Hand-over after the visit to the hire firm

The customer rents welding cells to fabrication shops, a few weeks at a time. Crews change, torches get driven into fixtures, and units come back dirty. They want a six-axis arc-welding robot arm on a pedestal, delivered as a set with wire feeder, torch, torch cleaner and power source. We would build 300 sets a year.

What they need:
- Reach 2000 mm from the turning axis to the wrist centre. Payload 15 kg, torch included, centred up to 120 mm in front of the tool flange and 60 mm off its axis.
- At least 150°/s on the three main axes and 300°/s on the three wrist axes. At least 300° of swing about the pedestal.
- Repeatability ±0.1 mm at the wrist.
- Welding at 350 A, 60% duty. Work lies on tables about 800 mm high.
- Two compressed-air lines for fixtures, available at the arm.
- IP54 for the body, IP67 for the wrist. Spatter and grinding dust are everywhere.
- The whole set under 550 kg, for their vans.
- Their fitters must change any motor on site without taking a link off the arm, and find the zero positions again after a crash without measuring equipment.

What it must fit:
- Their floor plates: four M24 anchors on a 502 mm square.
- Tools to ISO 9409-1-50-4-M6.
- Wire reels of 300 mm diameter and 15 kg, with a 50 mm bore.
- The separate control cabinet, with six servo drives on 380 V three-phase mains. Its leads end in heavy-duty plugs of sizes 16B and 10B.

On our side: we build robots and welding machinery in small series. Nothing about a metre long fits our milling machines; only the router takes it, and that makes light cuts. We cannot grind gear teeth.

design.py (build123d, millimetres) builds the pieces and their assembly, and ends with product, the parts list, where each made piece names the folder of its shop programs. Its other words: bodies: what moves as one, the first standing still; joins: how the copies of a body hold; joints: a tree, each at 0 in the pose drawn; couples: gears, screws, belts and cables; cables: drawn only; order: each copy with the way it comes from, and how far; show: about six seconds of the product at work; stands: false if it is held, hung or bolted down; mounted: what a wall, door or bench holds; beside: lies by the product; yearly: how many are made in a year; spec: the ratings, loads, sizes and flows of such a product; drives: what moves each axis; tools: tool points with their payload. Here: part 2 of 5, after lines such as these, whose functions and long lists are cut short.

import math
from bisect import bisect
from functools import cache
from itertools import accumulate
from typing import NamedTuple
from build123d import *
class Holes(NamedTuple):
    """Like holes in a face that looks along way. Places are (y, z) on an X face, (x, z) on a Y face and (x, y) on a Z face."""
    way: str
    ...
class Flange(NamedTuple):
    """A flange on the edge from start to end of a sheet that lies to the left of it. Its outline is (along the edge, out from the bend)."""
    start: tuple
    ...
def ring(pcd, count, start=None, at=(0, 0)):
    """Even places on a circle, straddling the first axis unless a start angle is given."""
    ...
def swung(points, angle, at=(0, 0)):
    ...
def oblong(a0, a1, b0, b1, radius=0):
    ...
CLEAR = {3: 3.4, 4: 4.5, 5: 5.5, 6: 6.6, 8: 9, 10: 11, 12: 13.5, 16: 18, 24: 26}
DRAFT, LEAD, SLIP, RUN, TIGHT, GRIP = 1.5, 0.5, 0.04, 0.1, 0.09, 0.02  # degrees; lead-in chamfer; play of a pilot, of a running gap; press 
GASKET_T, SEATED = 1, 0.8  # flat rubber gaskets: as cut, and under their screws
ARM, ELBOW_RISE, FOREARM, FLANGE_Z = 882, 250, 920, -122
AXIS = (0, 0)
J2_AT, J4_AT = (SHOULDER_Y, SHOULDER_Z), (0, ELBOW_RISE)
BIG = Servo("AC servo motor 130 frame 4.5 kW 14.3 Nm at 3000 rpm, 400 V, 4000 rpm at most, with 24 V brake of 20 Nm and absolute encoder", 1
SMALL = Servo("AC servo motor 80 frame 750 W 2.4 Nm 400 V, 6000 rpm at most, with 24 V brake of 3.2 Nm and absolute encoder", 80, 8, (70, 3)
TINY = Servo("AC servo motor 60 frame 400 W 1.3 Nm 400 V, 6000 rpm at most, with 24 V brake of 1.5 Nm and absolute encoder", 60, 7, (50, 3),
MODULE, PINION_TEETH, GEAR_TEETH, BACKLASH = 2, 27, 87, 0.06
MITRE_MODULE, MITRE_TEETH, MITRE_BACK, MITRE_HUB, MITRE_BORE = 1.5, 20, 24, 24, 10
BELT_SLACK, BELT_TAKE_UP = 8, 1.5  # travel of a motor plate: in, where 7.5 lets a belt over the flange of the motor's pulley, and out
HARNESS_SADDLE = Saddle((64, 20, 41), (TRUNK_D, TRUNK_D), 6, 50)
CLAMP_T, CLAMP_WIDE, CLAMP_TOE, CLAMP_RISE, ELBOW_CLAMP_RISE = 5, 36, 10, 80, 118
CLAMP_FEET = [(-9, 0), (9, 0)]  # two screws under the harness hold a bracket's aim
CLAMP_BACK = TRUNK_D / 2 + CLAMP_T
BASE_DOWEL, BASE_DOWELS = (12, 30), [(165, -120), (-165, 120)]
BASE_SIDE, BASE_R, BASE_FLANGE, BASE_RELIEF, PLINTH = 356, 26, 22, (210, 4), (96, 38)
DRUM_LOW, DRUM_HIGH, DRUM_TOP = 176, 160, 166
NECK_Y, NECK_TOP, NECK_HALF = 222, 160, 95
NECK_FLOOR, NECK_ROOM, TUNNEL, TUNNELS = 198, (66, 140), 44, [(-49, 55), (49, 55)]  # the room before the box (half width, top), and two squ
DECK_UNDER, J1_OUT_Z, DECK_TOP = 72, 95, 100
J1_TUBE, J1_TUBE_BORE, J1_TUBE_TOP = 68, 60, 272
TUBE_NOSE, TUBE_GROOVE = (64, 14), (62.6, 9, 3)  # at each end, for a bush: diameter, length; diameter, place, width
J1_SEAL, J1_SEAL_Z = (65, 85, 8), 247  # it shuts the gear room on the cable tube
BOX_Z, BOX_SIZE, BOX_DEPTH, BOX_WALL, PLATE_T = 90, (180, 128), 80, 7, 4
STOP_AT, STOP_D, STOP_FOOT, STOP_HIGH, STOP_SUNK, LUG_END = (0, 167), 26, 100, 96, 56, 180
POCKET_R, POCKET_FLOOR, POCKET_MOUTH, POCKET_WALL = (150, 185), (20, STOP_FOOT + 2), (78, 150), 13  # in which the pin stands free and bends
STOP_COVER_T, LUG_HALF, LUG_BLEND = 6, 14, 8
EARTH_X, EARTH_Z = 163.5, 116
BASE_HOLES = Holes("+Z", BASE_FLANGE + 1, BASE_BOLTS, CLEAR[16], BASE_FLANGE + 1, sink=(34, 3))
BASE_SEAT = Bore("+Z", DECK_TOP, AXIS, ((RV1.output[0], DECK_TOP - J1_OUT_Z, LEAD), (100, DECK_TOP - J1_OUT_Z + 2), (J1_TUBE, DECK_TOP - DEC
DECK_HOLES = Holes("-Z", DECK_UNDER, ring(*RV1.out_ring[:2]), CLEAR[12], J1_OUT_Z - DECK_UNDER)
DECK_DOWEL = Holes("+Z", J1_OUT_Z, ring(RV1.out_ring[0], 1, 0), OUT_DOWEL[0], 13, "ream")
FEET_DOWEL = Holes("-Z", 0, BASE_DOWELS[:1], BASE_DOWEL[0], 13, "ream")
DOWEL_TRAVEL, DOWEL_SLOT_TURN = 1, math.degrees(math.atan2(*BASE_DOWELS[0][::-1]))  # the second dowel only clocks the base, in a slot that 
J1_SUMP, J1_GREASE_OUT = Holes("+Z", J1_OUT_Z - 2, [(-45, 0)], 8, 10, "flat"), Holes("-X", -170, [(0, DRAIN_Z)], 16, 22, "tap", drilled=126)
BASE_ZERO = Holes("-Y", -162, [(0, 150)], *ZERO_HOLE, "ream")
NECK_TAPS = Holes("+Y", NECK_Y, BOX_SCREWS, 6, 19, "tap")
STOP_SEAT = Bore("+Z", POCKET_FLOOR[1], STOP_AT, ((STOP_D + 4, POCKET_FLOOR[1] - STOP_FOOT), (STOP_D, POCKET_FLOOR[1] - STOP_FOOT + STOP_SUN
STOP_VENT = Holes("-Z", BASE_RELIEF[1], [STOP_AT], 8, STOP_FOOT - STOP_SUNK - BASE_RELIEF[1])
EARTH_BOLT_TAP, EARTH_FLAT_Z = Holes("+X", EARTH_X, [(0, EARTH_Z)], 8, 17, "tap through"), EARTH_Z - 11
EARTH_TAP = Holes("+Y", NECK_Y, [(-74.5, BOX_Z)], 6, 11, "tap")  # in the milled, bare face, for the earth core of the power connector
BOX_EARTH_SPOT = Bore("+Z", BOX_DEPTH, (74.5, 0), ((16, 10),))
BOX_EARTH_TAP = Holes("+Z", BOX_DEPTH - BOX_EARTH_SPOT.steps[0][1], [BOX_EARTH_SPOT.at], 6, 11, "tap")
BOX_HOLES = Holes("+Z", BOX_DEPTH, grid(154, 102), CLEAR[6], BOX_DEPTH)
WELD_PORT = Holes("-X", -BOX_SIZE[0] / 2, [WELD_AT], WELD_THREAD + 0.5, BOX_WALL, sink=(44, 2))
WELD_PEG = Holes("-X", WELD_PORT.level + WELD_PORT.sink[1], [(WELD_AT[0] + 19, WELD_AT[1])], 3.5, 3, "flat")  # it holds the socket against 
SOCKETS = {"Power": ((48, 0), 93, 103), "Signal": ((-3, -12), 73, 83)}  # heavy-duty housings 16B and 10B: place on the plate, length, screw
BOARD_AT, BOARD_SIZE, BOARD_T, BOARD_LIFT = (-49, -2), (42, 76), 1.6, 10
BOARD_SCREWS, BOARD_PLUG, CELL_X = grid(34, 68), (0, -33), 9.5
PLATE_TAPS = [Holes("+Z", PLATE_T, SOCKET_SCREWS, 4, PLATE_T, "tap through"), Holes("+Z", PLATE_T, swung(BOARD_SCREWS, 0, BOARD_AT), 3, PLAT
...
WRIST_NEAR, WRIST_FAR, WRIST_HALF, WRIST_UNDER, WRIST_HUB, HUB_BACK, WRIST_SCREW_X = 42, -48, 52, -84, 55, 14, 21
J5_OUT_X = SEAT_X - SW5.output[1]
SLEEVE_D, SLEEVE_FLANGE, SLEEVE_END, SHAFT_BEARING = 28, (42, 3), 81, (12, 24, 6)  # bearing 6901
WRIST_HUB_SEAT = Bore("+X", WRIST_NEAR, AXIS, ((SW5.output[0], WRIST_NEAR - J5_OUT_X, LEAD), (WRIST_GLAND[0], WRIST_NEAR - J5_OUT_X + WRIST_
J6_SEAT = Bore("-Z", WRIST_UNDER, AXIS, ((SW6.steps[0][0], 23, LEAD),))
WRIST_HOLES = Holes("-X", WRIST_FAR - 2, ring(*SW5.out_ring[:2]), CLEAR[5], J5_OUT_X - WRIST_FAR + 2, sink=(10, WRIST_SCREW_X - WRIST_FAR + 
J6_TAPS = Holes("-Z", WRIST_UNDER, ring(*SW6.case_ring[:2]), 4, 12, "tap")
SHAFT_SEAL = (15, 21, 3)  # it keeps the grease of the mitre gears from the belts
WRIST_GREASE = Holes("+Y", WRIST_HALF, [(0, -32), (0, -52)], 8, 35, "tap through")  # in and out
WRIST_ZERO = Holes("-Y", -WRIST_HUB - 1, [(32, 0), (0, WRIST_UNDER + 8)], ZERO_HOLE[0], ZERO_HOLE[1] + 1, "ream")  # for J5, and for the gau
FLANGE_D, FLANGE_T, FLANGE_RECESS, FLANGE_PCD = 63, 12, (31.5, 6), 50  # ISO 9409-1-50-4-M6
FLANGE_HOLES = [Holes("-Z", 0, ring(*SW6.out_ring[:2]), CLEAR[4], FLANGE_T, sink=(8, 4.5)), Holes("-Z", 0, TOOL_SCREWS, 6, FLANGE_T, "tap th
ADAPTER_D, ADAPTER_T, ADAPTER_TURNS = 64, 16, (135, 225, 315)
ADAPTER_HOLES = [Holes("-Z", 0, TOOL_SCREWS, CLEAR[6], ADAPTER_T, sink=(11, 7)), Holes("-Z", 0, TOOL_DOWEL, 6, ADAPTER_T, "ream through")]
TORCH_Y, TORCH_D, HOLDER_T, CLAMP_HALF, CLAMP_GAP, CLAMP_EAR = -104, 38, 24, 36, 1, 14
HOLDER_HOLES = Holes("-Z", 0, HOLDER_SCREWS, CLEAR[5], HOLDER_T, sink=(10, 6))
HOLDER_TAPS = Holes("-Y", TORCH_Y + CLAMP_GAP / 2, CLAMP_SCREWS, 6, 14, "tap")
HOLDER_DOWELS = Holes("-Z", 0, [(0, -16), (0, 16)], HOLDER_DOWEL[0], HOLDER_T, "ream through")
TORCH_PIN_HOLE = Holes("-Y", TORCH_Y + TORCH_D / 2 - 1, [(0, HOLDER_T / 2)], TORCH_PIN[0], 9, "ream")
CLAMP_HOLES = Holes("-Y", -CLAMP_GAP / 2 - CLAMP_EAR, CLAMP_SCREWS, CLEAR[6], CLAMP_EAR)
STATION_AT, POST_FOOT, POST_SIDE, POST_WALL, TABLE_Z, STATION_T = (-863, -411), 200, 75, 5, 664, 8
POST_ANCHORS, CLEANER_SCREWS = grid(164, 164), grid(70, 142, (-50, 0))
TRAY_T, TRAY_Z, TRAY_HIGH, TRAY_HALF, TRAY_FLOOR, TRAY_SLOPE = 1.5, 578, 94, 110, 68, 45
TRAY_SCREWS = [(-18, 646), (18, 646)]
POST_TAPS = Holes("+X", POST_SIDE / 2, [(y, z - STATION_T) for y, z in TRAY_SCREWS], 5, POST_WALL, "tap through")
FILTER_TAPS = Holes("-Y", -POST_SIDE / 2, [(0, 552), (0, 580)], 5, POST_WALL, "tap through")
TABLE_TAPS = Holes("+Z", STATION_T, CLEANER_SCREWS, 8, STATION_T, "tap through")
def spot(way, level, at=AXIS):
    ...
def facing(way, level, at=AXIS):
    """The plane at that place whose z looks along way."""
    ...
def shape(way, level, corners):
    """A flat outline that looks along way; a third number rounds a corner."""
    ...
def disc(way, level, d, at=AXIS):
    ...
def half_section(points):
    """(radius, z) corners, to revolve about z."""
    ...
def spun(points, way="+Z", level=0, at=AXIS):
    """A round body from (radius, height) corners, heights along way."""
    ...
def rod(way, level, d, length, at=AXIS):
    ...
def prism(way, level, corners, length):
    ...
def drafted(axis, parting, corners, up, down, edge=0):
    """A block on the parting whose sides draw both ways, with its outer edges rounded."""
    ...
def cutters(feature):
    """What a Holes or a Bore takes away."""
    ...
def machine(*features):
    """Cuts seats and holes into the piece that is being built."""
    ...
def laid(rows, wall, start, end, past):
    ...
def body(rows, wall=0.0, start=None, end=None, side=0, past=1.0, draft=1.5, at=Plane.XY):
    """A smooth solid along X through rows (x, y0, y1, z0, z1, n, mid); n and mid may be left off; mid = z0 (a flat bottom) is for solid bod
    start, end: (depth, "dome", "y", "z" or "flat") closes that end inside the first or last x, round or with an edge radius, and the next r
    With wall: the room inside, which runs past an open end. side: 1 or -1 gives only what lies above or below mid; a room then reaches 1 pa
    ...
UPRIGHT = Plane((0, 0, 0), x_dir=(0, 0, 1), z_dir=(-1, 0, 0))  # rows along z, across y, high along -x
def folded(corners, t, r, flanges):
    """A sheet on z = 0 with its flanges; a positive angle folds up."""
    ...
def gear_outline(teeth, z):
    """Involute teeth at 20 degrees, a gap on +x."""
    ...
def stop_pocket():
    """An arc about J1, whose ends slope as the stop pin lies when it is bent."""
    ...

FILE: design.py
@cache
def base_skin():
    with BuildPart() as skin:
        half = BASE_SIDE / 2
        extrude(shape("-Z", BASE_FLANGE, oblong(-half, half, -half, half, BASE_R)), BASE_FLANGE, taper=DRAFT)
        plinth = [p for turn in (0, 90, 180, 270) for p in swung([(half - 1, -PLINTH[0], 10), (half - 1, PLINTH[0], 10)], turn)]
        extrude(shape("+Z", BASE_FLANGE, plinth), PLINTH[1] - BASE_FLANGE, taper=4 * DRAFT)
        with BuildSketch():
            Rectangle(BASE_RELIEF[0], 2 * BASE_SIDE)
            Rectangle(2 * BASE_SIDE, BASE_RELIEF[0])
        extrude(amount=BASE_RELIEF[1], mode=Mode.SUBTRACT)
        revolve(half_section([(0, BASE_FLANGE), (DRUM_LOW, BASE_FLANGE), (DRUM_HIGH, DRUM_TOP), (0, DRUM_TOP)]), Axis.Z)
        extrude(shape("-Y", NECK_Y, [(-NECK_HALF, BASE_FLANGE), (NECK_HALF, BASE_FLANGE), (NECK_HALF - 4, NECK_TOP, 8), (4 - NECK_HALF, NECK_TOP, 8)]), 110)
        add(stop_pocket(), mode=Mode.SUBTRACT)
    return skin.part


@cache
def base_room():
    """The cable room under the deck with its ways to the rear, and the well of the reducer."""
    half, post = TUNNEL / 2, TUNNELS[1][0] - TUNNEL / 2
    with BuildPart() as room:
        revolve(half_section([(0, DECK_TOP), (94, DECK_TOP), (100, 95), (150, 95, 10), (143, DRUM_TOP + 6), (0, DRUM_TOP + 6)]), Axis.Z)
        add(prism("+Z", DECK_UNDER, oblong(-DRUM_LOW, DRUM_LOW, 102, NECK_Y), DRUM_TOP) - rod("+Z", DECK_UNDER, 2 * (POCKET_R[0] - POCKET_WALL), DRUM_TOP), mode=Mode.SUBTRACT)  # wall of the stop pin's pocket
        revolve(half_section([(0, -6), (158, -6), (151, 78, 10), (100, 78), (92, DECK_UNDER), (0, DECK_UNDER)]), Axis.Z)
        extrude(shape("+Z", STOP_FOOT - STOP_SUNK - 10, oblong(-post, post, STOP_AT[1] - post - 2, NECK_FLOOR, 12)), STOP_SUNK, mode=Mode.SUBTRACT)  # post round the stop pin's seat
        for x, z in TUNNELS:
            extrude(shape("-Y", NECK_Y + 6, oblong(x - half, x + half, z - half, z + half, 10)), 110)
        extrude(shape("-Y", NECK_Y + 6, oblong(-NECK_ROOM[0], NECK_ROOM[0], TUNNELS[0][1] - half, NECK_ROOM[1], 10)), NECK_Y + 6 - NECK_FLOOR)
        extrude(shape("+Z", DECK_UNDER, oblong(-160, -86, -14, 14)), 10, mode=Mode.SUBTRACT)  # rib round the grease outlet
    return room.part


def dowel_slot(wide=FEET_DOWEL.d):
    """Its floor."""
    r = wide / 2
    return shape("-Z", FEET_DOWEL.depth, swung(oblong(-r - DOWEL_TRAVEL, r + DOWEL_TRAVEL, -r, r, r), DOWEL_SLOT_TURN, BASE_DOWELS[1]))


def make_base():
    with BuildPart() as base:
        add(base_skin())
        add(base_room(), mode=Mode.SUBTRACT)
        extrude(shape("+X", EARTH_X, oblong(-50, 50, EARTH_FLAT_Z, DRUM_TOP)), 10, mode=Mode.SUBTRACT)  # bare seat of the earth bolt
        extrude(dowel_slot(), FEET_DOWEL.depth, mode=Mode.SUBTRACT)
        machine(BASE_SEAT, BASE_HOLES, DECK_HOLES, DECK_DOWEL, FEET_DOWEL, NECK_TAPS, STOP_SEAT, STOP_VENT, EARTH_BOLT_TAP, EARTH_TAP, J1_SUMP, J1_GREASE_OUT, BASE_ZERO)
    return base.part


STOP_FIT = STOP_D / 2 + GRIP
STOP_PROFILE = [(0, -STOP_SUNK), (STOP_FIT - 1, -STOP_SUNK), (STOP_FIT, 3 - STOP_SUNK), (STOP_FIT, 1), (STOP_D / 2, 2), (STOP_D / 2, STOP_HIGH - 2), (STOP_D / 2 - 2, STOP_HIGH), (0, STOP_HIGH)]


def make_stop_pin():
    """Plain and tough. In an overrun of J1 the lug meets it 72 mm above its seat, so that it bends at 17 kN, 2800 N m about J1, and takes 1000 J in 48 degrees; it is then renewed."""
    return lathe_piece(STOP_PROFILE)


def make_stop_cover():
    """It grips the stop pin and the mouth of its pocket, and keeps spatter out."""
    (inner, outer), half = POCKET_R, POCKET_MOUTH[0] + 1
    with BuildPart() as cover:
        with BuildSketch():
            Circle(outer + 2.5)
            Circle(inner - 2.5, mode=Mode.SUBTRACT)
            add(shape("+Z", 0, oblong(-half, half, 0, NECK_Y)), mode=Mode.INTERSECT)
            with Locations(STOP_AT):
                Circle(STOP_D / 2 - 0.5, mode=Mode.SUBTRACT)
        extrude(amount=STOP_COVER_T)
    return cover.part


@cache
def box_skin():
    return drafted("Z", BOX_DEPTH / 2, oblong(-BOX_SIZE[0] / 2, BOX_SIZE[0] / 2, -BOX_SIZE[1] / 2, BOX_SIZE[1] / 2, 12), BOX_DEPTH / 2, BOX_DEPTH / 2)


def box_opening():
    a, b, boss = BOX_SIZE[0] / 2 - BOX_WALL, BOX_SIZE[1] / 2 - BOX_WALL, 20
    return [(i * u, k * v, 6) for i, k in ((1, 1), (-1, 1), (-1, -1), (1, -1)) for u, v in ((a, b - boss), (a - boss, b))[::i * k]]


def box_room(past=0):
    """The way through the box, with a rib for its earth lug."""
    x, y = BOX_EARTH_SPOT.at
    return prism("+Z", -past, box_opening(), BOX_DEPTH + 2 * past) - prism("+Z", -past, oblong(x - 7, x + 20, y - 7, y + 7, 7), BOX_DEPTH + 2 * past)


def make_connector_box():
    with BuildPart() as box:
        add(box_skin())
        add(box_room(), mode=Mode.SUBTRACT)
        machine(BOX_HOLES, BOX_EARTH_SPOT, BOX_EARTH_TAP, WELD_PORT, WELD_PEG)
    return box.part


def gasket(outline, opening, screws, screw):
    with BuildPart() as sheet:
        extrude(outline, GASKET_T, dir=(0, 0, 1))
        extrude(opening, GASKET_T, dir=(0, 0, 1), mode=Mode.SUBTRACT)
        machine(Holes("+Z", GASKET_T, screws, CLEAR[screw], GASKET_T))
    return sheet.part


def make_box_gasket():
    a, b = BOX_SIZE[0] / 2 - 1, BOX_SIZE[1] / 2 - 1
    return gasket(shape("+Z", 0, oblong(-a, a, -b, b, 11)), shape("+Z", 0, box_opening()), BOX_HOLES.at, 6)


def make_connector_plate():
    with BuildPart() as plate:
        with BuildSketch():
            RectangleRounded(BOX_SIZE[0] - 2, BOX_SIZE[1] - 2, 11)
            with Locations(*BOX_HOLES.at):
                Circle(CLEAR[6] / 2, mode=Mode.SUBTRACT)
            for at, long, _ in SOCKETS.values():
                with Locations(at):
                    RectangleRounded(35, long - 7, 3, mode=Mode.SUBTRACT)
        extrude(amount=PLATE_T)
        machine(*PLATE_TAPS, PLATE_PORTS)
    return plate.part


def make_battery_board():
    with BuildPart() as board:
        with BuildSketch():
            Rectangle(*BOARD_SIZE)
            with Locations(*BOARD_SCREWS):
                Circle(3.2 / 2, mode=Mode.SUBTRACT)
            with Locations(*[(side * CELL_X + end * 6, end * 23.25) for side in (1, -1) for end in (1, -1)]):  # pegs of the two cell holders
                Circle(2.64 / 2, mode=Mode.SUBTRACT)
        extrude(amount=BOARD_T)
    return board.part


def tube_nose(end, way):
    """From an end of the J1 tube inward, with the groove that its bush snaps into."""
    (d, long), (root, start, wide) = TUBE_NOSE, TUBE_GROOVE
    return [(r, end + way * z) for r, z in ((d / 2 - LEAD, 0), (d / 2, LEAD), (d / 2, start), (root / 2, start), (root / 2, start + wide), (d / 2, start + wide), (d / 2, long))]


def tube_profile(d, bore, long, seat, land, noses=False):
    """A cable tube with a collar under z = 0, a press seat above it and a land for its seal; noses at its ends take bushes."""
    r, fit, end, low = land / 2, (d + TIGHT) / 2, bore / 2, -TUBE_COLLAR - TUBE_NOSE[1] * noses
    start = [(end + 0.5, low)] + tube_nose(low, 1) * noses
    tip = [(r, long - TUBE_NOSE[1] - 2), *tube_nose(long, -1)[::-1]] if noses else [(r, long - 2.5), (r - 1, long)]
    return start + [(d / 2 + 2, -TUBE_COLLAR), (d / 2 + 2, 0), (fit, 0), (fit, seat - 1), (r, seat + 3), *tip, (end + 0.5, long), (end, long - 0.5), (end, low + 0.5)]


TUBE_COLLAR = 4
J1_TUBE_PROFILE = tube_profile(J1_TUBE, J1_TUBE_BORE, J1_TUBE_TOP - DECK_UNDER, J1_OUT_Z - DECK_UNDER, J1_SEAL[0], noses=True)
J4_TUBE_PROFILE = tube_profile(J4_TUBE, J4_TUBE_BORE, FOREARM + BARREL_REAR + BELT_COVER_T + 9 - ROOT_WEB, J4_OUT_Y - ROOT_WEB - 3, J4_TUBE - 0.5)


def lathe_piece(profile, *features):
    with BuildPart() as piece:
        revolve(half_section(profile), Axis.Z)
        machine(*features)
    return piece.part


def make_j1_cable_tube():
    return lathe_piece(J1_TUBE_PROFILE)


# ================================================================ turret
def dish_outline(x, r):
    """The hollow round the J2 motor, which opens down and to the rear."""
    at = lambda turn, along=0: Vector(spot("+X", x, swung([(r, along)], turn, J2_AT)[0]))
    mouth = [at(232), at(232, 130), at(320, 0) + Vector(0, 70, -60), at(20, -50) + Vector(0, 40, 0), at(20, -50), at(20)]
    return Wire([Edge.make_three_point_arc(at(20), at(126), at(232)), *(Edge.make_line(a, b) for a, b in zip(mouth, mouth[1:]))])


def lug_blend():
    """The root of the stop lug, where it runs out into the ring."""
    toe, heel = (LUG_HALF + LUG_BLEND + 4, 2.5 - RING_R), (LUG_HALF - 0.1, 0.6 - RING_R, LUG_BLEND)
    side = [(toe[0], toe[1] + 8), toe, heel, (heel[0], -RING_R - 2 * LUG_BLEND)]
    with BuildPart() as blend:
        extrude(shape("+Z", RING_Z, side + [(-x, *rest) for x, *rest in side[::-1]]), RING_TOP - RING_Z)
        add(drafted("X", 0, oblong(-LUG_END, -130, RING_Z + 3.5, 210), toe[0], toe[0]), mode=Mode.INTERSECT)
    return blend.part


@cache
def turret_skin():
    with BuildPart() as skin:
        revolve(half_section([(0, RING_Z), (RING_R, RING_Z), (RING_R, 212, 60), (138, 247, 24), (56, RING_TOP), (0, RING_TOP + 6)]), Axis.Z)
        add(body(TURRET_NECK, at=UPRIGHT))
        add(spun([(0, BOSS_FAR), (BOSS_R - 2.5, BOSS_FAR), (BOSS_R, 0), (BOSS_R - 1.5, BOSS_NEAR, 6), (0, BOSS_NEAR)], "+X", 0, J2_AT))
        add(Solid.make_loft([dish_outline(DISH_X, DISH_R), dish_outline(DISH_X + 100, DISH_R + 5)], ruled=True), mode=Mode.SUBTRACT)
        add(spun([(0, 20), (97, 20), (94, J2_MOTOR_X), (0, J2_MOTOR_X)], "+X", 0, J2_AT))
        add(body(MOTOR_PAD, at=UPRIGHT))
        add(drafted("X", 0, oblong(-LUG_END, -130, RING_Z + 3, 244, 5), LUG_HALF, LUG_HALF, 3))  # it meets the stop pin just beyond the range of J1
        add(lug_blend())
        add(drafted("X", 0, oblong(-150, -118, 560, 583, 4), 22, 22, 3))  # zero mark pad
        add(drafted("X", 0, oblong(*BRACKET_PAD, 10), 0, -BRACKET_PAD_X))  # pad for the spool bracket and a cable clamp
    return skin.part


@cache
def turret_room():
    """The gear room over the J1 reducer, which runs up into the neck."""
    with BuildPart() as room:
        add(body(TURRET_ROOM, at=UPRIGHT))
        add(rod("+X", -100, 2 * BOSS_R + 2, 200, J2_AT), mode=Mode.SUBTRACT)
        revolve(half_section([(0, RING_Z - 6), (96, RING_Z - 6), (96, 200, 4), (132, 200, 8), (128, 232, 10), (60, 236), (0, 236)]), Axis.Z)
    return room.part


TURRET_TAPS = [J1_TAPS, J1_MOTOR_TAPS, J2_TAPS, J2_MOTOR_TAPS, BRACKET_TAPS, TURRET_CLAMP_TAPS, LEAD_CLAMP_TAPS, J1_GREASE_IN, J1_VENT, J2_GREASE_IN]


def make_turret():
    with BuildPart() as turret:
        add(turret_skin())
        add(turret_room(), mode=Mode.SUBTRACT)
        machine(J1_SEAT, J1_BEARING_SEAT, J1_MOTOR_SEAT, J2_SEAT, J2_MOTOR_SEAT, TURRET_CLAMP_SPOT, LEAD_CLAMP_SPOT)
        machine(*TURRET_TAPS, *TURRET_ZEROS)
    return turret.part


GEAR_TIP, PINION_TIP = MODULE * (GEAR_TEETH + 2) / 2, MODULE * (PINION_TEETH + 2) / 2
GEAR_HUB, PINION_Z = J1_BEARING_Z - GEAR_Z, GEAR_Z - 2
PINION_FACE, PINION_LONG, PINION_POCKET = GEAR_FACE + 4, J1_MOTOR_Z - BIG.shaft[2] - PINION_Z, (30, 16)
GEAR_PROFILE = [(GEAR_BORE / 2 + LEAD, 0), (GEAR_TIP, 0), (GEAR_TIP, GEAR_FACE), (44, GEAR_FACE), (43, GEAR_FACE + 1), (43, GEAR_HUB), (GEAR_BORE / 2, GEAR_HUB), (GEAR_BORE / 2, LEAD)]
GEAR_HOLES = Holes("+Z", GEAR_FACE, GEAR_SCREWS, CLEAR[6], GEAR_FACE, sink=(11, 7))
PINION_PROFILE = [(PINION_POCKET[0] / 2, 0), (PINION_TIP, 0), (PINION_TIP, PINION_FACE), (20, PINION_FACE), (20, PINION_LONG - 1), (19, PINION_LONG), (BIG.shaft[0] / 2 + LEAD, PINION_LONG), (BIG.shaft[0] / 2, PINION_LONG - LEAD), (BIG.shaft[0] / 2, PINION_POCKET[1]), (PINION_POCKET[0] / 2, PINION_POCKET[1])]


def keyway(d, key, z0, z1):
    """In a hub, on +x."""
    return prism("+Z", z0, oblong(0, d / 2 + key[1] + 0.3, -key[0] / 2, key[0] / 2), z1 - z0)


def make_centre_gear():
    with BuildPart() as gear:
        extrude(gear_outline(GEAR_TEETH, -1), GEAR_HUB + 2, dir=(0, 0, 1))
        revolve(half_section([(r + (r == GEAR_TIP), z) for r, z in GEAR_PROFILE]), Axis.Z, mode=Mode.INTERSECT)
        machine(GEAR_HOLES)
    return gear.part


def make_j1_pinion():
    with BuildPart() as pinion:
        extrude(gear_outline(PINION_TEETH, -1), PINION_LONG + 2, dir=(0, 0, 1))
        revolve(half_section([(r + (r == PINION_TIP), z) for r, z in PINION_PROFILE]), Axis.Z, mode=Mode.INTERSECT)
        add(keyway(BIG.shaft[0], BIG.key, PINION_POCKET[1], PINION_LONG), mode=Mode.SUBTRACT)
    return pinion.part


SPACER_PROFILE = [(4.5, 0), (9.5, 0), (10, LEAD), (10, BRACKET_PAD_X - BRACKET_X - LEAD), (9.5, BRACKET_PAD_X - BRACKET_X), (4.5, BRACKET_PAD_X - BRACKET_X)]
SPOOL_TAP = Holes("+Z", BRACKET_T, [SPOOL_AT], CLEAR[12], BRACKET_T)
CONDUIT_TAPS = Holes("+Z", BRACKET_T, CONDUIT_SCREWS, 5, BRACKET_T, "tap through")
BRACKET_SADDLE_TAPS = Holes("+Z", BRACKET_T, swung(SADDLE_SCREWS, TURRET_SADDLE_TURN, TURRET_SADDLE_AT), 6, BRACKET_T, "tap through")
CONDUIT_T, CONDUIT_R = 3, 3
CONDUIT_EDGE = CONDUIT_TOP - CONDUIT_T - CONDUIT_R
CONDUIT_OUTLINE = [(118, 505, 6), (175, 505, 6), (268, 585, 6), (268, CONDUIT_EDGE), (190, CONDUIT_EDGE), (190, CONDUIT_EDGE - 4), (184, CONDUIT_EDGE - 4), (184, CONDUIT_TOP), (140, CONDUIT_TOP, 4)]
CONDUIT_FLANGE = Flange((268, CONDUIT_EDGE), (190, CONDUIT_EDGE), -90, [(0, 0), (78, 0), (78, 48, 8), (0, 48, 8)], ((268 - CONDUIT_AT[1], BRACKET_X - BRACKET_T - CONDUIT_T - CONDUIT_R - CONDUIT_AT[0], 16),))


def make_bracket_spacer():
    return lathe_piece(SPACER_PROFILE)


def make_spool_bracket():
    with BuildPart() as bracket:
        extrude(shape("+Z", 0, BRACKET_OUTLINE), BRACKET_T)
        machine(Holes("+Z", BRACKET_T, BRACKET_SCREWS, CLEAR[8], BRACKET_T), BRACKET_EYES, SPOOL_TAP, CONDUIT_TAPS, BRACKET_SADDLE_TAPS)
    return bracket.part


def make_conduit_bracket():
    with BuildPart() as bracket:
        add(folded(CONDUIT_OUTLINE, CONDUIT_T, CONDUIT_R, [CONDUIT_FLANGE]))
        machine(Holes("+Z", CONDUIT_T, CONDUIT_SCREWS, CLEAR[5], CONDUIT_T))
    return bracket.part


CLAMP_BEND = 2 * CLAMP_T
CLAMP_FOOT = CLAMP_BACK - CLAMP_BEND
CLAMP_FLANGE = Flange((-CLAMP_WIDE / 2, 0), (CLAMP_WIDE / 2, 0), 90, [(0, 0), (CLAMP_WIDE, 0), (CLAMP_WIDE, CLAMP_FOOT + CLAMP_TOE, 4), (0, CLAMP_FOOT + CLAMP_TOE, 4)], tuple((CLAMP_WIDE / 2 + x, CLAMP_FOOT, CLEAR[6]) for x, _ in CLAMP_FEET))


def blade_outline(rise):
    half, top = CLAMP_WIDE / 2, rise - CLAMP_BEND + SADDLE[0] / 2 + 2
    return [(-half, 0), (half, 0), (half, top, 8), (-half, top, 8)]


def blade_taps(rise):
    return Holes("+Z", CLAMP_T, swung(SADDLE_SCREWS, 0, (0, rise - CLAMP_BEND)), HARNESS_SADDLE.screw, CLAMP_T, "tap through")


def clamp_bracket(rise):
    """An angle whose blade carries a saddle, rise above its foot."""
    with BuildPart() as bracket:
        add(folded(blade_outline(rise), CLAMP_T, CLAMP_T, [CLAMP_FLANGE]))
        machine(blade_taps(rise))
    return bracket.part


def make_clamp_bracket():
    return clamp_bracket(CLAMP_RISE)


def make_elbow_clamp_bracket():
    return clamp_bracket(ELBOW_CLAMP_RISE)

# ================================================================ lower arm
@cache
def arm_skin():
    with BuildPart() as skin:
        add(body(ARM_ROWS, start=(HUB_LOW, "z"), end=(HUB_HIGH, "z"), at=UPRIGHT))
        for (at, face, pocket, cap), hub, holes in zip(HUBS.values(), (HUB_LOW, HUB_HIGH), ARM_HOLES):
            add(spun([(0, ARM_PART), (hub - 3, ARM_PART), (hub - 5, ARM_IN), (0, ARM_IN)], "+X", 0, at))
            add(spun([(0, -ARM_PART), (cap / 2 + 5, -ARM_PART), (cap / 2 + 2, -face), (0, -face)], "-X", 0, at))
            add(spun([(0, -holes.level), (pocket / 2 - 1, -holes.level, 2), (pocket / 2 + 1.5, 50 - face), (0, 50 - face)], "-X", 0, at), mode=Mode.SUBTRACT)
        for y0, y1, z0, z1 in ((-76, 22, 142, 168), (-66, 16, 670, 700)):  # pads on the inner face
            add(drafted("X", ARM_IN - 14, oblong(y0, y1, z0, z1, 6), 16, 0, 2))
        for pad in ARM_PADS:
            add(drafted("X", -150, oblong(*pad, 6), 0, -150 - ARM_PAD_X))
    return skin.part


@cache
def arm_room():
    """The hollow of the beam, with a core window in its back at each end."""
    rows = [r for r in laid(ARM_ROWS, 0, (HUB_LOW, "z"), (HUB_HIGH, "z"), 0) if HUB_LOW < r[0] < ARM - HUB_HIGH]
    with BuildPart() as room:
        add(body(rows, ARM_WALL, past=0, at=UPRIGHT))
        for z in ARM_WINDOWS:
            extrude(shape("+Y", -30, oblong(ARM_PART - 4 - WINDOW[1] / 2, ARM_PART - 4 + WINDOW[1] / 2, z - WINDOW[0] / 2, z + WINDOW[0] / 2, 20)), 110)
        extrude(shape("-X", ARM_PAD_X + 22, oblong(*ARM_PADS[0], 6)), 22, mode=Mode.SUBTRACT)  # boss behind the screws of the lower saddle
    return room.part


def make_lower_arm():
    with BuildPart() as arm:
        add(arm_skin())
        add(arm_room(), mode=Mode.SUBTRACT)
        machine(*ARM_SEATS, CAP_SEAT, *ARM_HOLES, *HUB_PORTS, *CAP_TAPS.values())
        machine(*ARM_DOWELS, *ARM_ZEROS, SADDLE_TAPS, ARM_EARTH_TAP)
    return arm.part


GUARD_OUTLINE = oblong(HARNESS_Y - GUARD_HALF + GUARD_T, HARNESS_Y + GUARD_HALF - GUARD_T, ARM_SADDLES[0] - GUARD_OVER, ARM_SADDLES[1] + GUARD_OVER)
GUARD_LONG = ARM_SADDLES[1] - ARM_SADDLES[0] + 2 * GUARD_OVER
GUARD_FLANGES = [Flange(GUARD_OUTLINE[k][:2], GUARD_OUTLINE[(k + 1) % 4][:2], 90, [(0, 0), (GUARD_LONG, 0), (GUARD_LONG, GUARD_DEEP[k == 1], 6), (0, GUARD_DEEP[k != 1], 6)]) for k in (1, 3)]


def make_harness_cover():
    """A channel on the two saddles of the lower arm, whose sides follow the arm's face."""
    with BuildPart() as cover:
        add(folded(GUARD_OUTLINE, GUARD_T, GUARD_T, GUARD_FLANGES))
        machine(Holes("+Z", GUARD_T, SADDLE_TAPS.at, CLEAR[6], GUARD_T))
    return cover.part


def lid(d, t, screws, screw, hole=0):
    with BuildPart() as plate:
        with BuildSketch():
            Circle(d / 2)
            with Locations(*screws):
                Circle(CLEAR[screw] / 2, mode=Mode.SUBTRACT)
            if hole:
                Circle(hole / 2, mode=Mode.SUBTRACT)
        extrude(amount=t)
    return plate.part


def make_shoulder_cap():
    return lid(HUBS["low"][3] + 2, CAP_T, CAP_TAPS["low"].at, 5)


def make_elbow_cap():
    return lid(HUBS["high"][3] + 2, CAP_T, swung(CAP_TAPS["high"].at, 0, (0, -ARM)), 5)


# ================================================================ elbow
def case_outline(high, low, end):
    """Of the slanting belt case: half widths at the barrel and at the motor, and its length past the motor."""
    return swung([(-high, J4_BELT - 60), (-low, -end), (low, -end), (high, J4_BELT - 60)], CASE_TURN, J4_MOTOR_AT)


@cache
def elbow_skin():
    _, heel, toe, shoulder = case_outline(63, 52, 68)
    with BuildPart() as skin:
        extrude(shape("+Y", CASE_FRONT - 2, [(0, 8), heel, (*toe, 6), shoulder, J4_AT]), CASE_REAR - CASE_FRONT + 4)
        extrude(shape("+X", 0, oblong(CASE_FRONT, CASE_REAR, -20, 300)), 150, taper=1.2, mode=Mode.INTERSECT)
        add(drafted("X", 0, oblong(CASE_REAR - 6, -60, 18, 56), J3_MOTOR_X - 6, 0))
        extrude(shape("+Y", J4_PLATE_Y, swung(J4_PLATE_OUTLINE, CASE_TURN, J4_MOTOR_AT)), 10)
        add(rod("+Y", BARREL_FRONT, 2 * BARREL_R, BARREL_REAR - BARREL_FRONT, J4_AT))
        add(drafted("X", 0, ELBOW_WEB, 0, 78))
        extrude(shape("-X", -12, ELBOW_POCKET), 67, taper=-DRAFT, mode=Mode.SUBTRACT)
        add(spun([(0, BOSS_FAR), (ELBOW_R - 2.5, BOSS_FAR), (ELBOW_R, 0), (ELBOW_R - 0.5, ELBOW_FACE, 5), (84, ELBOW_FACE + 8), (0, ELBOW_FACE + 8)], "+X"))
        add(drafted("X", 0, oblong(-67, 67, -67, 67, 12), J3_MOTOR_X, 0))
        add(drafted("X", 0, oblong(BARREL_FRONT + 3, -204, 320, PAD_TOP - 1, 3), 21, 21, 2))  # zero mark pad
        add(drafted("X", 0, oblong(-108, BARREL_REAR - 1, 310, PAD_TOP + 4), 50, 32))  # pad for the feeder shelf
        extrude(shape("+Z", PAD_TOP, oblong(-40, 60, -112, -60)), 10, mode=Mode.SUBTRACT)
    return skin.part


@cache
def elbow_rooms():
    """The belt room with its tunnel to the J4 motor, and the grease room of J3."""
    r = J4_PULLEY_WAY / 2
    with BuildPart() as belt:
        add(spun([(0, -166), (80, -166, 6), (80, -86, 6), (66, -86), (66, BARREL_REAR + 6), (0, BARREL_REAR + 6)], "+Y", 0, J4_AT))
        extrude(shape("+Y", J4_BELT_Y - 1, [(*c, 30 * (k in (1, 2))) for k, c in enumerate(case_outline(45, 35, 35))]), 42)
        extrude(shape("-Y", J4_BELT_Y, swung(oblong(-r, r, -r, r + BELT_SLACK - 2, r), CASE_TURN, J4_MOTOR_AT)), 16)  # the motor's pulley goes in and slides here
    return belt.part, spun([(0, -30), (70, -30), (70, -4, 6), (52.5, 0, 6), (52.5, J3_MOTOR_X + 6), (0, J3_MOTOR_X + 6)], "+X")


def make_elbow_housing():
    with BuildPart() as elbow:
        add(elbow_skin())
        add(list(elbow_rooms()), mode=Mode.SUBTRACT)
        machine(J3_SEAT, J3_MOTOR_SEAT, J4_SEAT, BELT_WINDOW, ELBOW_CLAMP_SPOT, *ELBOW_ZEROS)
        machine(J3_TAPS, J3_MOTOR_TAPS, J4_TAPS, J4_PLATE_TAPS, BELT_COVER_TAPS, ELBOW_CLAMP_TAPS, J3_GREASE_IN, *SHELF_TAPS)
    return elbow.part


def make_belt_cover():
    return lid(BELT_COVER_D, BELT_COVER_T, swung(BELT_COVER_TAPS.at, 0, (0, -ELBOW_RISE)), 5, J4_TUBE + 1)


def make_belt_gasket():
    return gasket(disc("+Z", 0, BELT_COVER_D), disc("+Z", 0, 140), swung(BELT_COVER_TAPS.at, 0, (0, -ELBOW_RISE)), 5)


def plate_taps(servo, t):
    return Holes("+Z", t, ring(servo.pcd, 4), servo.screw, t, "tap through")


def motor_plate(servo, corners, t, screws, slot, out):
    """It slides in on its slots to take the belt, and out, at that angle, to tension it."""
    with BuildPart() as plate:
        with BuildSketch():
            add(shape("+Z", 0, corners))
            Circle(servo.pilot[0] / 2 + 0.2, mode=Mode.SUBTRACT)
            with Locations(*[swung([((BELT_SLACK - BELT_TAKE_UP) / 2, 0)], out, at)[0] for at in screws]):
                SlotCenterToCenter(BELT_SLACK + BELT_TAKE_UP, slot, rotation=out, mode=Mode.SUBTRACT)
        extrude(amount=t)
        machine(plate_taps(servo, t))
    return plate.part


def make_j4_motor_plate():
    return motor_plate(SMALL, J4_PLATE_OUTLINE, J4_PLATE_T, J4_PLATE_SCREWS, J4_SLOT, -90)


def make_wrist_motor_plate():
    return motor_plate(TINY, oblong(-35, 35, -50, 50, 8), WRIST_PLATE_T, WRIST_PLATE_SCREWS, WRIST_SLOT, 0)


def make_j4_cable_tube():
    return lathe_piece(J4_TUBE_PROFILE)


SHELF_KNEE, SHELF_HEEL = (SHELF_NEAR, 2), (84, -52)
SHELF_ROOT_R = 25  # of the inside corner where the shelf leaves its pad
SHELF_OUTLINE = [(SHELF_FAR, -108, 6), (52, -108, 6), (52, -66, SHELF_ROOT_R), (SHELF_HEEL[0] - 6, SHELF_HEEL[1] - 8), SHELF_HEEL, (SHELF_KNEE[0] - 3.5, SHELF_KNEE[1] - 4.5), SHELF_KNEE, (SHELF_NEAR, 8), (SHELF_NEAR, SHELF_REAR), (SHELF_FAR, SHELF_REAR), (SHELF_FAR, -100)]
SHELF_SLANT = math.dist(SHELF_OUTLINE[4], SHELF_OUTLINE[5])
SHELF_FLANGES = [
    Flange(SHELF_OUTLINE[4], SHELF_OUTLINE[5], -90, [(0, 0), (SHELF_SLANT, 0), (SHELF_SLANT, 22), (0, 68)]),
    Flange(SHELF_OUTLINE[7], SHELF_OUTLINE[8], -90, [(0, 0), (SHELF_REAR - 8, 0), (SHELF_REAR - 8, 20), (0, 20)], ((21, 12, 5.5),)),
    Flange(SHELF_OUTLINE[9], SHELF_OUTLINE[10], -90, [(0, 0), (SHELF_REAR + 100, 0), (SHELF_REAR + 100, 18), (SHELF_REAR + 62, 18), (SHELF_REAR + 30, 34), (SHELF_REAR - 20, 20), (0, 20)]),  # it runs on beside the pad, where the shelf is bent most
]


def make_feeder_shelf():
    with BuildPart() as shelf:
        add(folded(SHELF_OUTLINE, SHELF_T, SHELF_T, SHELF_FLANGES))
        machine(*(Holes("+Z", SHELF_T, at, d, SHELF_T) for at, d in ((FEEDER_SCREWS, CLEAR[8]), ([EYE_AT], CLEAR[12]))), SHELF_HOLES, SHELF_PORTS, USER_PORT, GLAND_PORT, SHELF_CLAMP_TAPS)
    return shelf.part


# ================================================================ forearm
def side_outline(x, r, h, rear):
    """The round end, the hollow waist and the straight beam, seen along x."""
    waist = math.sqrt((r + WAIST_R) ** 2 - (h + WAIST_R) ** 2)
    turn = math.atan2(waist, h + WAIST_R)
    top = [(r * math.sin(turn), r * math.cos(turn)), (waist - WAIST_R * math.sin(turn / 2), h + WAIST_R * (1 - math.cos(turn / 2))), (waist, h), (rear, h)]
    up, down = ([Vector(x, y, side * z) for y, z in top] for side in (1, -1))
    return Wire([Edge.make_three_point_arc(down[0], (x, -r, 0), up[0]), Edge.make_three_point_arc(*up[:3]), Edge.make_line(up[2], up[3]), Edge.make_line(up[3], down[3]), Edge.make_line(down[3], down[2]), Edge.make_three_point_arc(*down[2::-1])])


ROOT_NECK = SEAL_RING[0] + TIGHT
ROOT_PROFILE = [(0, ROOT_FRONT), (COLLAR_R, ROOT_FRONT), (BARREL_R, ROOT_REAR - 2), (BARREL_R - 4, ROOT_REAR), (ROOT_NECK / 2, ROOT_REAR), (ROOT_NECK / 2, J4_OUT_Y + 3), (ROOT_NECK / 2 - 1, J4_OUT_Y + 4), (0, J4_OUT_Y + 4)]
SEAL_RING_PROFILE = [(SEAL_RING[0] / 2 + LEAD, 0), (J4_SEAL[0] / 2, 0), (J4_SEAL[0] / 2, SEAL_RING[1] - 4), (J4_SEAL[0] / 2 - 1.5, SEAL_RING[1]), (SEAL_RING[0] / 2, SEAL_RING[1]), (SEAL_RING[0] / 2, LEAD)]


@cache
def root_skin():
    with BuildPart() as skin:
        add(spun(ROOT_PROFILE, "+Y"))
        add(drafted("Z", 60, oblong(-21, 21, *ROOT_PAD[:2], 3), ROOT_PAD[2] - 60, 0, 2))
        add(drafted("Z", 0, oblong(70, 96, 574, 624, 3), 13, 13, 2))  # pad for the rating plate
    return skin.part


def root_room():
    return spun([(0, ROOT_FRONT - 10), (ROOT_MOUTH / 2, ROOT_FRONT - 10), (ROOT_MOUTH / 2, ROOT_FRONT + 10), (68, ROOT_FRONT + 22), (80, ROOT_FRONT + 26, 8), (80, ROOT_REAR - ROOT_BACK_WALL, 8), (56, ROOT_REAR - ROOT_BACK_WALL, 6), (51, ROOT_WEB, 2), (0, ROOT_WEB)], "+Y")


def make_forearm_root():
    with BuildPart() as root:
        add(root_skin())
        add(root_room(), mode=Mode.SUBTRACT)
        machine(ROOT_SEAT, ROOT_HOLES, ROOT_TAPS, ROOT_DOWEL, ROOT_ZERO, ROOT_PAD_TAPS)
    return root.part


def make_seal_ring():
    """Hardened and plunge-ground for the lip of the J4 seal, which its taper leads on."""
    return lathe_piece(SEAL_RING_PROFILE)


PRONG_FLAT = 118


@cache
def forearm_skin():
    with BuildPart() as skin:
        extrude(Face(side_outline(SEAM_X, END_R, BEAM_H, ROOT_FRONT)), SEAM_X - 18, dir=(-1, 0, 0))  # its side carries the cover gasket all round
        for way in ("+Z", "-Z"):  # the prong thickens toward the motor box
            extrude(shape(way, 0, [(0, -100), (PRONG_X - 3, -100), (PRONG_X - 3, PRONG_FLAT), (26, BOX_FRONT + 10), (0, BOX_FRONT + 10)]), 90, taper=-DRAFT, mode=Mode.SUBTRACT)
        extrude(shape("-X", PRONG_X, oblong(-100, PRONG_FLAT, -90, 90)), 10, mode=Mode.SUBTRACT)
        for side in (1, -1):
            extrude(shape("+Y", PRONG_FLAT, [(x, side * z) for x, z in (*PRONG_BEVEL, (0, PRONG_BEVEL[1][1]))]), BOX_FRONT + 10 - PRONG_FLAT, mode=Mode.SUBTRACT)
        add(drafted("Z", 0, oblong(BOX_FAR, SEAM_X - 2, BOX_FRONT, ROOT_FRONT - 8, 20), BOX_H, BOX_H, 16))
        fillet(skin.edges(Select.NEW).filter_by_position(Axis.Y, BOX_FRONT, BOX_FRONT + 9), PRONG_ROOT_R)
        add(spun([(0, COLLAR_Y - 4), (COLLAR_R - 2, COLLAR_Y + 2, 16), (COLLAR_R, ROOT_FRONT - COLLAR_EDGE), (COLLAR_R - COLLAR_EDGE, ROOT_FRONT), (0, ROOT_FRONT)], "+Y"))
        extrude(shape("+X", SEAM_X, oblong(500, 600, -100, 100)), 50, mode=Mode.SUBTRACT)
        extrude(shape("+X", FAR_FACE, FAR_COVER), 8)
        for y0, y1, top in USER_PADS:
            add(drafted("Z", 40, oblong(*USER_PAD_X, y0, y1, 4), top - 40, 0, 2))
    return skin.part


@cache
def forearm_room():
    """The motor room, open to both sides and to the root."""
    with BuildPart() as room:
        extrude(shape("+Y", BOX_FRONT + FRONT_WALL, oblong(BOX_FAR + 10, SEAT_X - 10, 9 - BOX_H, BOX_H - 9, 14)), COLLAR_Y + 6 - BOX_FRONT - FRONT_WALL)
        fillet(room.edges().group_by(Axis.Y)[0], FRONT_WALL_R)
        add(rod("+Y", COLLAR_Y, COLLAR_BORE, ROOT_FRONT + 6 - COLLAR_Y))
        extrude(shape("+X", FAR_FACE - 6, MOTOR_WINDOW), SEAM_X - FAR_FACE + 12)
    return room.part


def screw_notch(x, z):
    """Room for the head of a screw in the collar, open to the outside."""
    out = "-X" if abs(x) > abs(z) else "+Z" if z > 0 else "-Z"
    level, side = (x + 7, z) if out == "-X" else (z - math.copysign(7, z), x)
    corners = oblong(COLLAR_Y - 16, ROOT_SEAT_Y, side - 10, side + 10, 5) if out == "-X" else oblong(side - 10, side + 10, COLLAR_Y - 16, ROOT_SEAT_Y, 5)
    return out, level, corners


def make_forearm():
    with BuildPart() as forearm:
        add(forearm_skin())
        add(forearm_room(), mode=Mode.SUBTRACT)
        add([prism(*screw_notch(*at), 30) for at in ROOT_SCREWS], mode=Mode.SUBTRACT)
        extrude(shape("+X", SEAT_X, MOTOR_BAY), SEAM_X - SEAT_X, mode=Mode.SUBTRACT)
        machine(J5_SEAT, COLLAR_HOLES, J5_TAPS, WRIST_PLATE_TAPS, COVER_TAPS, FAR_TAPS, FOREARM_DOWEL, FOREARM_ZERO, *USER_PAD_TAPS)
    return forearm.part


def cover_gap(*sides):
    """The lines that end the front (1) and the rear cover (-1), seen from above."""
    return [(x, COVER_SPLIT - side * (COVER_GAP / 2 + lean)) for side in sides for x, lean in ((50, 0), (110, 1.2))[::side]]


def cover_length(end, rows):
    """One long shell covers the belts; it is cast in two lengths."""
    side = 1 if end == "front" else -1
    with BuildPart() as length:
        add(Solid.make_loft([side_outline(*row) for row in rows]))
        extrude(shape("+Z", -90, cover_gap(side) + [(x, COVER_SPLIT + side * 400) for x in (110, 50)[::side]]), 180, mode=Mode.SUBTRACT)
    return length.part


def cover_room(end):
    with BuildPart() as room:
        add(cover_length(end, COVER_INSIDE))
        add([prism("+X", 50, swung(oblong(-COVER_BOSS, 30, -COVER_BOSS, COVER_BOSS, COVER_BOSS), outward(at), at), 60) for at in COVER_HOLES[end].at], mode=Mode.SUBTRACT)
    return room.part


def outward(at):
    """The angle of the way from a screw to the cover's edge."""
    return math.degrees(math.atan2(at[1], min(at[0], 0)))


def side_cover(end, *holes):
    with BuildPart() as cover:
        add(cover_length(end, COVER_OUTSIDE))
        add(cover_room(end), mode=Mode.SUBTRACT)
        add([prism("+X", COVER_SEAT_X, swung(oblong(-COVER_NOTCH / 2, 30, -COVER_NOTCH / 2, COVER_NOTCH / 2, COVER_NOTCH / 2), outward(at), at), 40) for at in COVER_HOLES[end].at], mode=Mode.SUBTRACT)
        machine(COVER_HOLES[end], *holes)
    return cover.part


def make_front_cover():
    return side_cover("front", PLUG_HOLE)


def make_rear_cover():
    return side_cover("rear")


def make_cover_gasket():
    flat = lambda *sizes: Face(facing("+X", 0).to_local_coords(side_outline(0, *sizes)))
    return gasket(flat(END_R - 0.5, BEAM_H - 0.5, COVER_OUTSIDE[0][3] - 0.5), flat(END_R - 18, BEAM_H - 15, COVER_OUTSIDE[0][3] - 6.5), COVER_TAPS.at, 4)


def make_motor_gasket():
    return gasket(shape("+Z", 0, FAR_COVER), shape("+Z", 0, MOTOR_WINDOW), FAR_TAPS.at, 4)


def make_motor_cover():
    with BuildPart() as cover:
        extrude(shape("+Z", 0, FAR_COVER), FAR_COVER_T)
        machine(FAR_HOLES, TORCH_SADDLE_TAPS)
    return cover.part


# ================================================================ wrist and tool
@cache
def wrist_skin():
    with BuildPart() as skin:
        add(drafted("Y", 0, oblong(WRIST_FAR, WRIST_NEAR + 20, WRIST_UNDER - 20, 4, 12), WRIST_HALF, WRIST_HALF, 10))
        add(drafted("Y", 0, oblong(WRIST_FAR - 3, WRIST_NEAR + 20, WRIST_UNDER - 20, WRIST_UNDER + 16, 8), WRIST_HALF + 3, WRIST_HALF + 3, 5))
        add(spun([(0, -18), (23, -16, 10), (28, 0, 10), (WRIST_HUB + 1, HUB_BACK, 10), (WRIST_HUB + 1, WRIST_NEAR + 5), (0, WRIST_NEAR + 5)], "+X"))
        extrude(shape("+X", WRIST_NEAR, oblong(-70, 70, -120, 70)), 30, mode=Mode.SUBTRACT)
        extrude(shape("-Z", WRIST_UNDER, oblong(-70, 70, -70, 70)), 30, mode=Mode.SUBTRACT)
    return skin.part


def wrist_room():
    """The room of the mitre gears."""
    return spun([(0, WRIST_UNDER - 6), (23, WRIST_UNDER - 6), (23, -44, 4), (19, -36, 4), (19, -3, 5), (0, -3)])


def make_wrist_housing():
    with BuildPart() as wrist:
        add(wrist_skin())
        add(wrist_room(), mode=Mode.SUBTRACT)
        machine(WRIST_HUB_SEAT, J6_SEAT, WRIST_HOLES, J6_TAPS, WRIST_GREASE, WRIST_ZERO)
    return wrist.part


SLEEVE_START, SLEEVE_SEAT = J5_OUT_X - SLEEVE_FLANGE[1], (SHAFT_BEARING[1] - GRIP / 2) / 2
INNER_BEARING_X, OUTER_BEARING_X, SHAFT_END = SLEEVE_START + 2, SLEEVE_END - SHAFT_BEARING[2], 90
SLEEVE_PROFILE = [(12.5, SLEEVE_START), (SLEEVE_FLANGE[0] / 2 - LEAD, SLEEVE_START), ((SLEEVE_FLANGE[0] - SLIP) / 2, SLEEVE_START + LEAD), ((SLEEVE_FLANGE[0] - SLIP) / 2, J5_OUT_X), (SLEEVE_D / 2, J5_OUT_X), (SLEEVE_D / 2, SLEEVE_END - LEAD), (SLEEVE_D / 2 - LEAD, SLEEVE_END), (12.3, SLEEVE_END), (SLEEVE_SEAT, SLEEVE_END - 0.3), (SLEEVE_SEAT, OUTER_BEARING_X), (SHAFT_SEAL[1] / 2, OUTER_BEARING_X), (SHAFT_SEAL[1] / 2, INNER_BEARING_X + SHAFT_BEARING[2]), (SLEEVE_SEAT, INNER_BEARING_X + SHAFT_BEARING[2]), (SLEEVE_SEAT, SLEEVE_START + LEAD)]
SHAFT_START = 11
SHAFT_PROFILE = [(0, SHAFT_START), (MITRE_BORE / 2 - LEAD, SHAFT_START), ((MITRE_BORE - SLIP) / 2, SHAFT_START + LEAD), ((MITRE_BORE - SLIP) / 2, MITRE_BACK), (7.5, MITRE_BACK), (7.5, INNER_BEARING_X), (6, INNER_BEARING_X), (6, SHAFT_END - LEAD), (6 - LEAD, SHAFT_END), (0, SHAFT_END)]
SPACER_BORE, SPACER_LONG = 12.2, OUTER_BEARING_X - INNER_BEARING_X - SHAFT_BEARING[2]
BEARING_SPACER_PROFILE = [(SPACER_BORE / 2, 0), (SHAFT_SEAL[0] / 2 - 0.4, 0), (SHAFT_SEAL[0] / 2, 1), (SHAFT_SEAL[0] / 2, SPACER_LONG - 1), (SHAFT_SEAL[0] / 2 - 0.4, SPACER_LONG), (SPACER_BORE / 2, SPACER_LONG)]
SHAFT_TAP = Holes("+Z", SHAFT_END, [AXIS], 4, 10, "tap")
SHAFT_KEY, MITRE_KEY = (4, 1.5, 8), (3, 1.2, 8)
SHAFT_KEYS = [(MITRE_BORE, MITRE_KEY, 18.5), (SHAFT_BEARING[0], SHAFT_KEY, 85)]  # shaft diameter, key, place


def keyseat(d, key, z):
    return "+X", d / 2 + key[1] - key[0], oblong(-key[0] / 2, key[0] / 2, z - key[2] / 2, z + key[2] / 2, key[0] / 2)


def make_shaft_sleeve():
    return lathe_piece(SLEEVE_PROFILE)


def make_bearing_spacer():
    """It takes the pull of the end screw from one inner ring to the other, past the balls, and the lip seal runs on it."""
    return lathe_piece(BEARING_SPACER_PROFILE)


def make_cross_shaft():
    with BuildPart() as shaft:
        revolve(half_section(SHAFT_PROFILE), Axis.Z)
        machine(SHAFT_TAP)
        for key in SHAFT_KEYS:
            extrude(shape(*keyseat(*key)), 5, mode=Mode.SUBTRACT)
    return shaft.part


FLANGE_PROFILE = [(0, FLANGE_RECESS[1]), (FLANGE_RECESS[0] / 2, FLANGE_RECESS[1]), (FLANGE_RECESS[0] / 2, LEAD), (FLANGE_RECESS[0] / 2 + LEAD, 0), (FLANGE_D / 2 - LEAD, 0), (FLANGE_D / 2, LEAD), (FLANGE_D / 2, FLANGE_T - LEAD), (FLANGE_D / 2 - LEAD, FLANGE_T), (12 + LEAD, FLANGE_T), (12, FLANGE_T - LEAD), (12, FLANGE_T - 3), (0, FLANGE_T - 3)]
ADAPTER_PROFILE = [(0, 0), (ADAPTER_D / 2 - 1, 0), ((ADAPTER_D - SLIP) / 2, 1), ((ADAPTER_D - SLIP) / 2, ADAPTER_T), ((FLANGE_RECESS[0] - SLIP) / 2, ADAPTER_T), ((FLANGE_RECESS[0] - SLIP) / 2, ADAPTER_T + 4.5), (FLANGE_RECESS[0] / 2 - LEAD, ADAPTER_T + 5), (0, ADAPTER_T + 5)]
ADAPTER_TAP = Holes("+X", ADAPTER_D / 2, [(0, ADAPTER_T / 2)], 4, 10, "tap")

def make_tool_flange():
    return lathe_piece(FLANGE_PROFILE, *FLANGE_HOLES)


def make_sensor_adapter():
    with BuildPart() as adapter:
        revolve(half_section(ADAPTER_PROFILE), Axis.Z)
        machine(*ADAPTER_HOLES)
        add([Rot(0, 0, turn) * cutters(ADAPTER_TAP)[0] for turn in ADAPTER_TURNS], mode=Mode.SUBTRACT)
    return adapter.part


HOLDER_OUTLINE = [(-21, 21, 4), (-21, TORCH_Y + 40, 12), (-CLAMP_HALF, TORCH_Y + 22, 4), (-CLAMP_HALF, TORCH_Y + CLAMP_GAP / 2), (CLAMP_HALF, TORCH_Y + CLAMP_GAP / 2), (CLAMP_HALF, TORCH_Y + 22, 4), (21, TORCH_Y + 40, 12), (21, 21, 4)]
CLAMP_OUTLINE = [(-CLAMP_HALF, -CLAMP_GAP / 2), (-CLAMP_HALF, CLAMP_HOLES.level, 1), (-20, CLAMP_HOLES.level, 8.5), (-10, -27, 10), (10, -27, 10), (20, CLAMP_HOLES.level, 8.5), (CLAMP_HALF, CLAMP_HOLES.level, 1), (CLAMP_HALF, -CLAMP_GAP / 2)]


def make_torch_holder():
    with BuildPart() as holder:
        extrude(shape("+Z", 0, HOLDER_OUTLINE), HOLDER_T)
        add(rod("+Z", 0, TORCH_D, HOLDER_T, (0, TORCH_Y)), mode=Mode.SUBTRACT)
        machine(HOLDER_HOLES, HOLDER_TAPS, HOLDER_DOWELS, TORCH_PIN_HOLE)
    return holder.part


def make_torch_clamp():
    with BuildPart() as clamp:
        extrude(shape("+Z", 0, CLAMP_OUTLINE), HOLDER_T)
        add(rod("+Z", 0, TORCH_D, HOLDER_T), mode=Mode.SUBTRACT)
        machine(CLAMP_HOLES)
    return clamp.part


# ================================================================ stand of the torch cleaner
def make_post_foot():
    with BuildPart() as foot:
        with BuildSketch():
            RectangleRounded(POST_FOOT, POST_FOOT, 10)
            with Locations(*POST_ANCHORS, AXIS):  # the middle one vents the post
                Circle(CLEAR[10] / 2, mode=Mode.SUBTRACT)
        extrude(amount=STATION_T)
    return foot.part


def make_post():
    with BuildPart() as post:
        with BuildSketch():
            RectangleRounded(POST_SIDE, POST_SIDE, 2 * POST_WALL)
            RectangleRounded(POST_SIDE - 2 * POST_WALL, POST_SIDE - 2 * POST_WALL, POST_WALL, mode=Mode.SUBTRACT)
        extrude(amount=TABLE_Z - STATION_T)
        machine(POST_TAPS, FILTER_TAPS)
    return post.part


def make_post_table():
    with BuildPart() as table:
        extrude(shape("+Z", 0, oblong(-110, POST_SIDE / 2, -82, 82, 6)), STATION_T)
        machine(TABLE_TAPS)
    return table.part


TRAY_BEND = 2 * TRAY_T
TRAY_WALL, TRAY_SIDE = TRAY_HIGH - TRAY_BEND, TRAY_HALF - TRAY_BEND
TRAY_LIP = (TRAY_HIGH - 2) / math.sin(math.radians(TRAY_SLOPE))
TRAY_CHEEK = [(0, 0), (TRAY_FLOOR - TRAY_BEND, 0), (TRAY_FLOOR + TRAY_WALL / math.tan(math.radians(TRAY_SLOPE)), TRAY_WALL), (0, TRAY_WALL)]
TRAY_OUTLINE = oblong(TRAY_BEND, TRAY_FLOOR, -TRAY_SIDE, TRAY_SIDE)
TRAY_FLANGES = [
    Flange((TRAY_BEND, -TRAY_SIDE), (TRAY_FLOOR, -TRAY_SIDE), 90, TRAY_CHEEK),
    Flange((TRAY_FLOOR, -TRAY_SIDE), (TRAY_FLOOR, TRAY_SIDE), TRAY_SLOPE, oblong(0, 2 * TRAY_SIDE, 0, TRAY_LIP)),
    Flange((TRAY_FLOOR, TRAY_SIDE), (TRAY_BEND, TRAY_SIDE), 90, [(TRAY_FLOOR - TRAY_BEND - a, b) for a, b in TRAY_CHEEK]),
    Flange((TRAY_BEND, TRAY_SIDE), (TRAY_BEND, -TRAY_SIDE), 90, oblong(0, 2 * TRAY_SIDE, 0, TRAY_WALL), tuple((TRAY_SIDE - y, z - TRAY_Z - TRAY_BEND, CLEAR[5]) for y, z in TRAY_SCREWS)),
]


def make_spatter_tray():
    with BuildPart() as tray:
        add(folded(TRAY_OUTLINE, TRAY_T, TRAY_T, TRAY_FLANGES))
    return tray.part


# ================================================================ bought: servo motors, along z with the shaft up and the plugs toward -y
def journal(m):
    return m.shaft[0] + (6 if m.frame > 60 else 3)


def motor_bearings(m):
    """Where the two bearings start, and their outside and width."""
    return (-m.flange + 1, -m.ends[0] - 2), round(1.8 * journal(m)), m.flange - 2


def pilot_ring(d, z, cord):
    """The groove for an O-ring on a pilot."""
    deep, wide = 0.8 * cord, 1.35 * cord
    return spun(oblong(d / 2 - deep, d / 2 + 1, z - wide / 2, z + wide / 2))


def o_ring(d, z, cord):
    with BuildPart() as seal:
        with Locations((0, 0, z)):
            Torus(d / 2 - 0.3 * cord, cord / 2)
    return seal.part
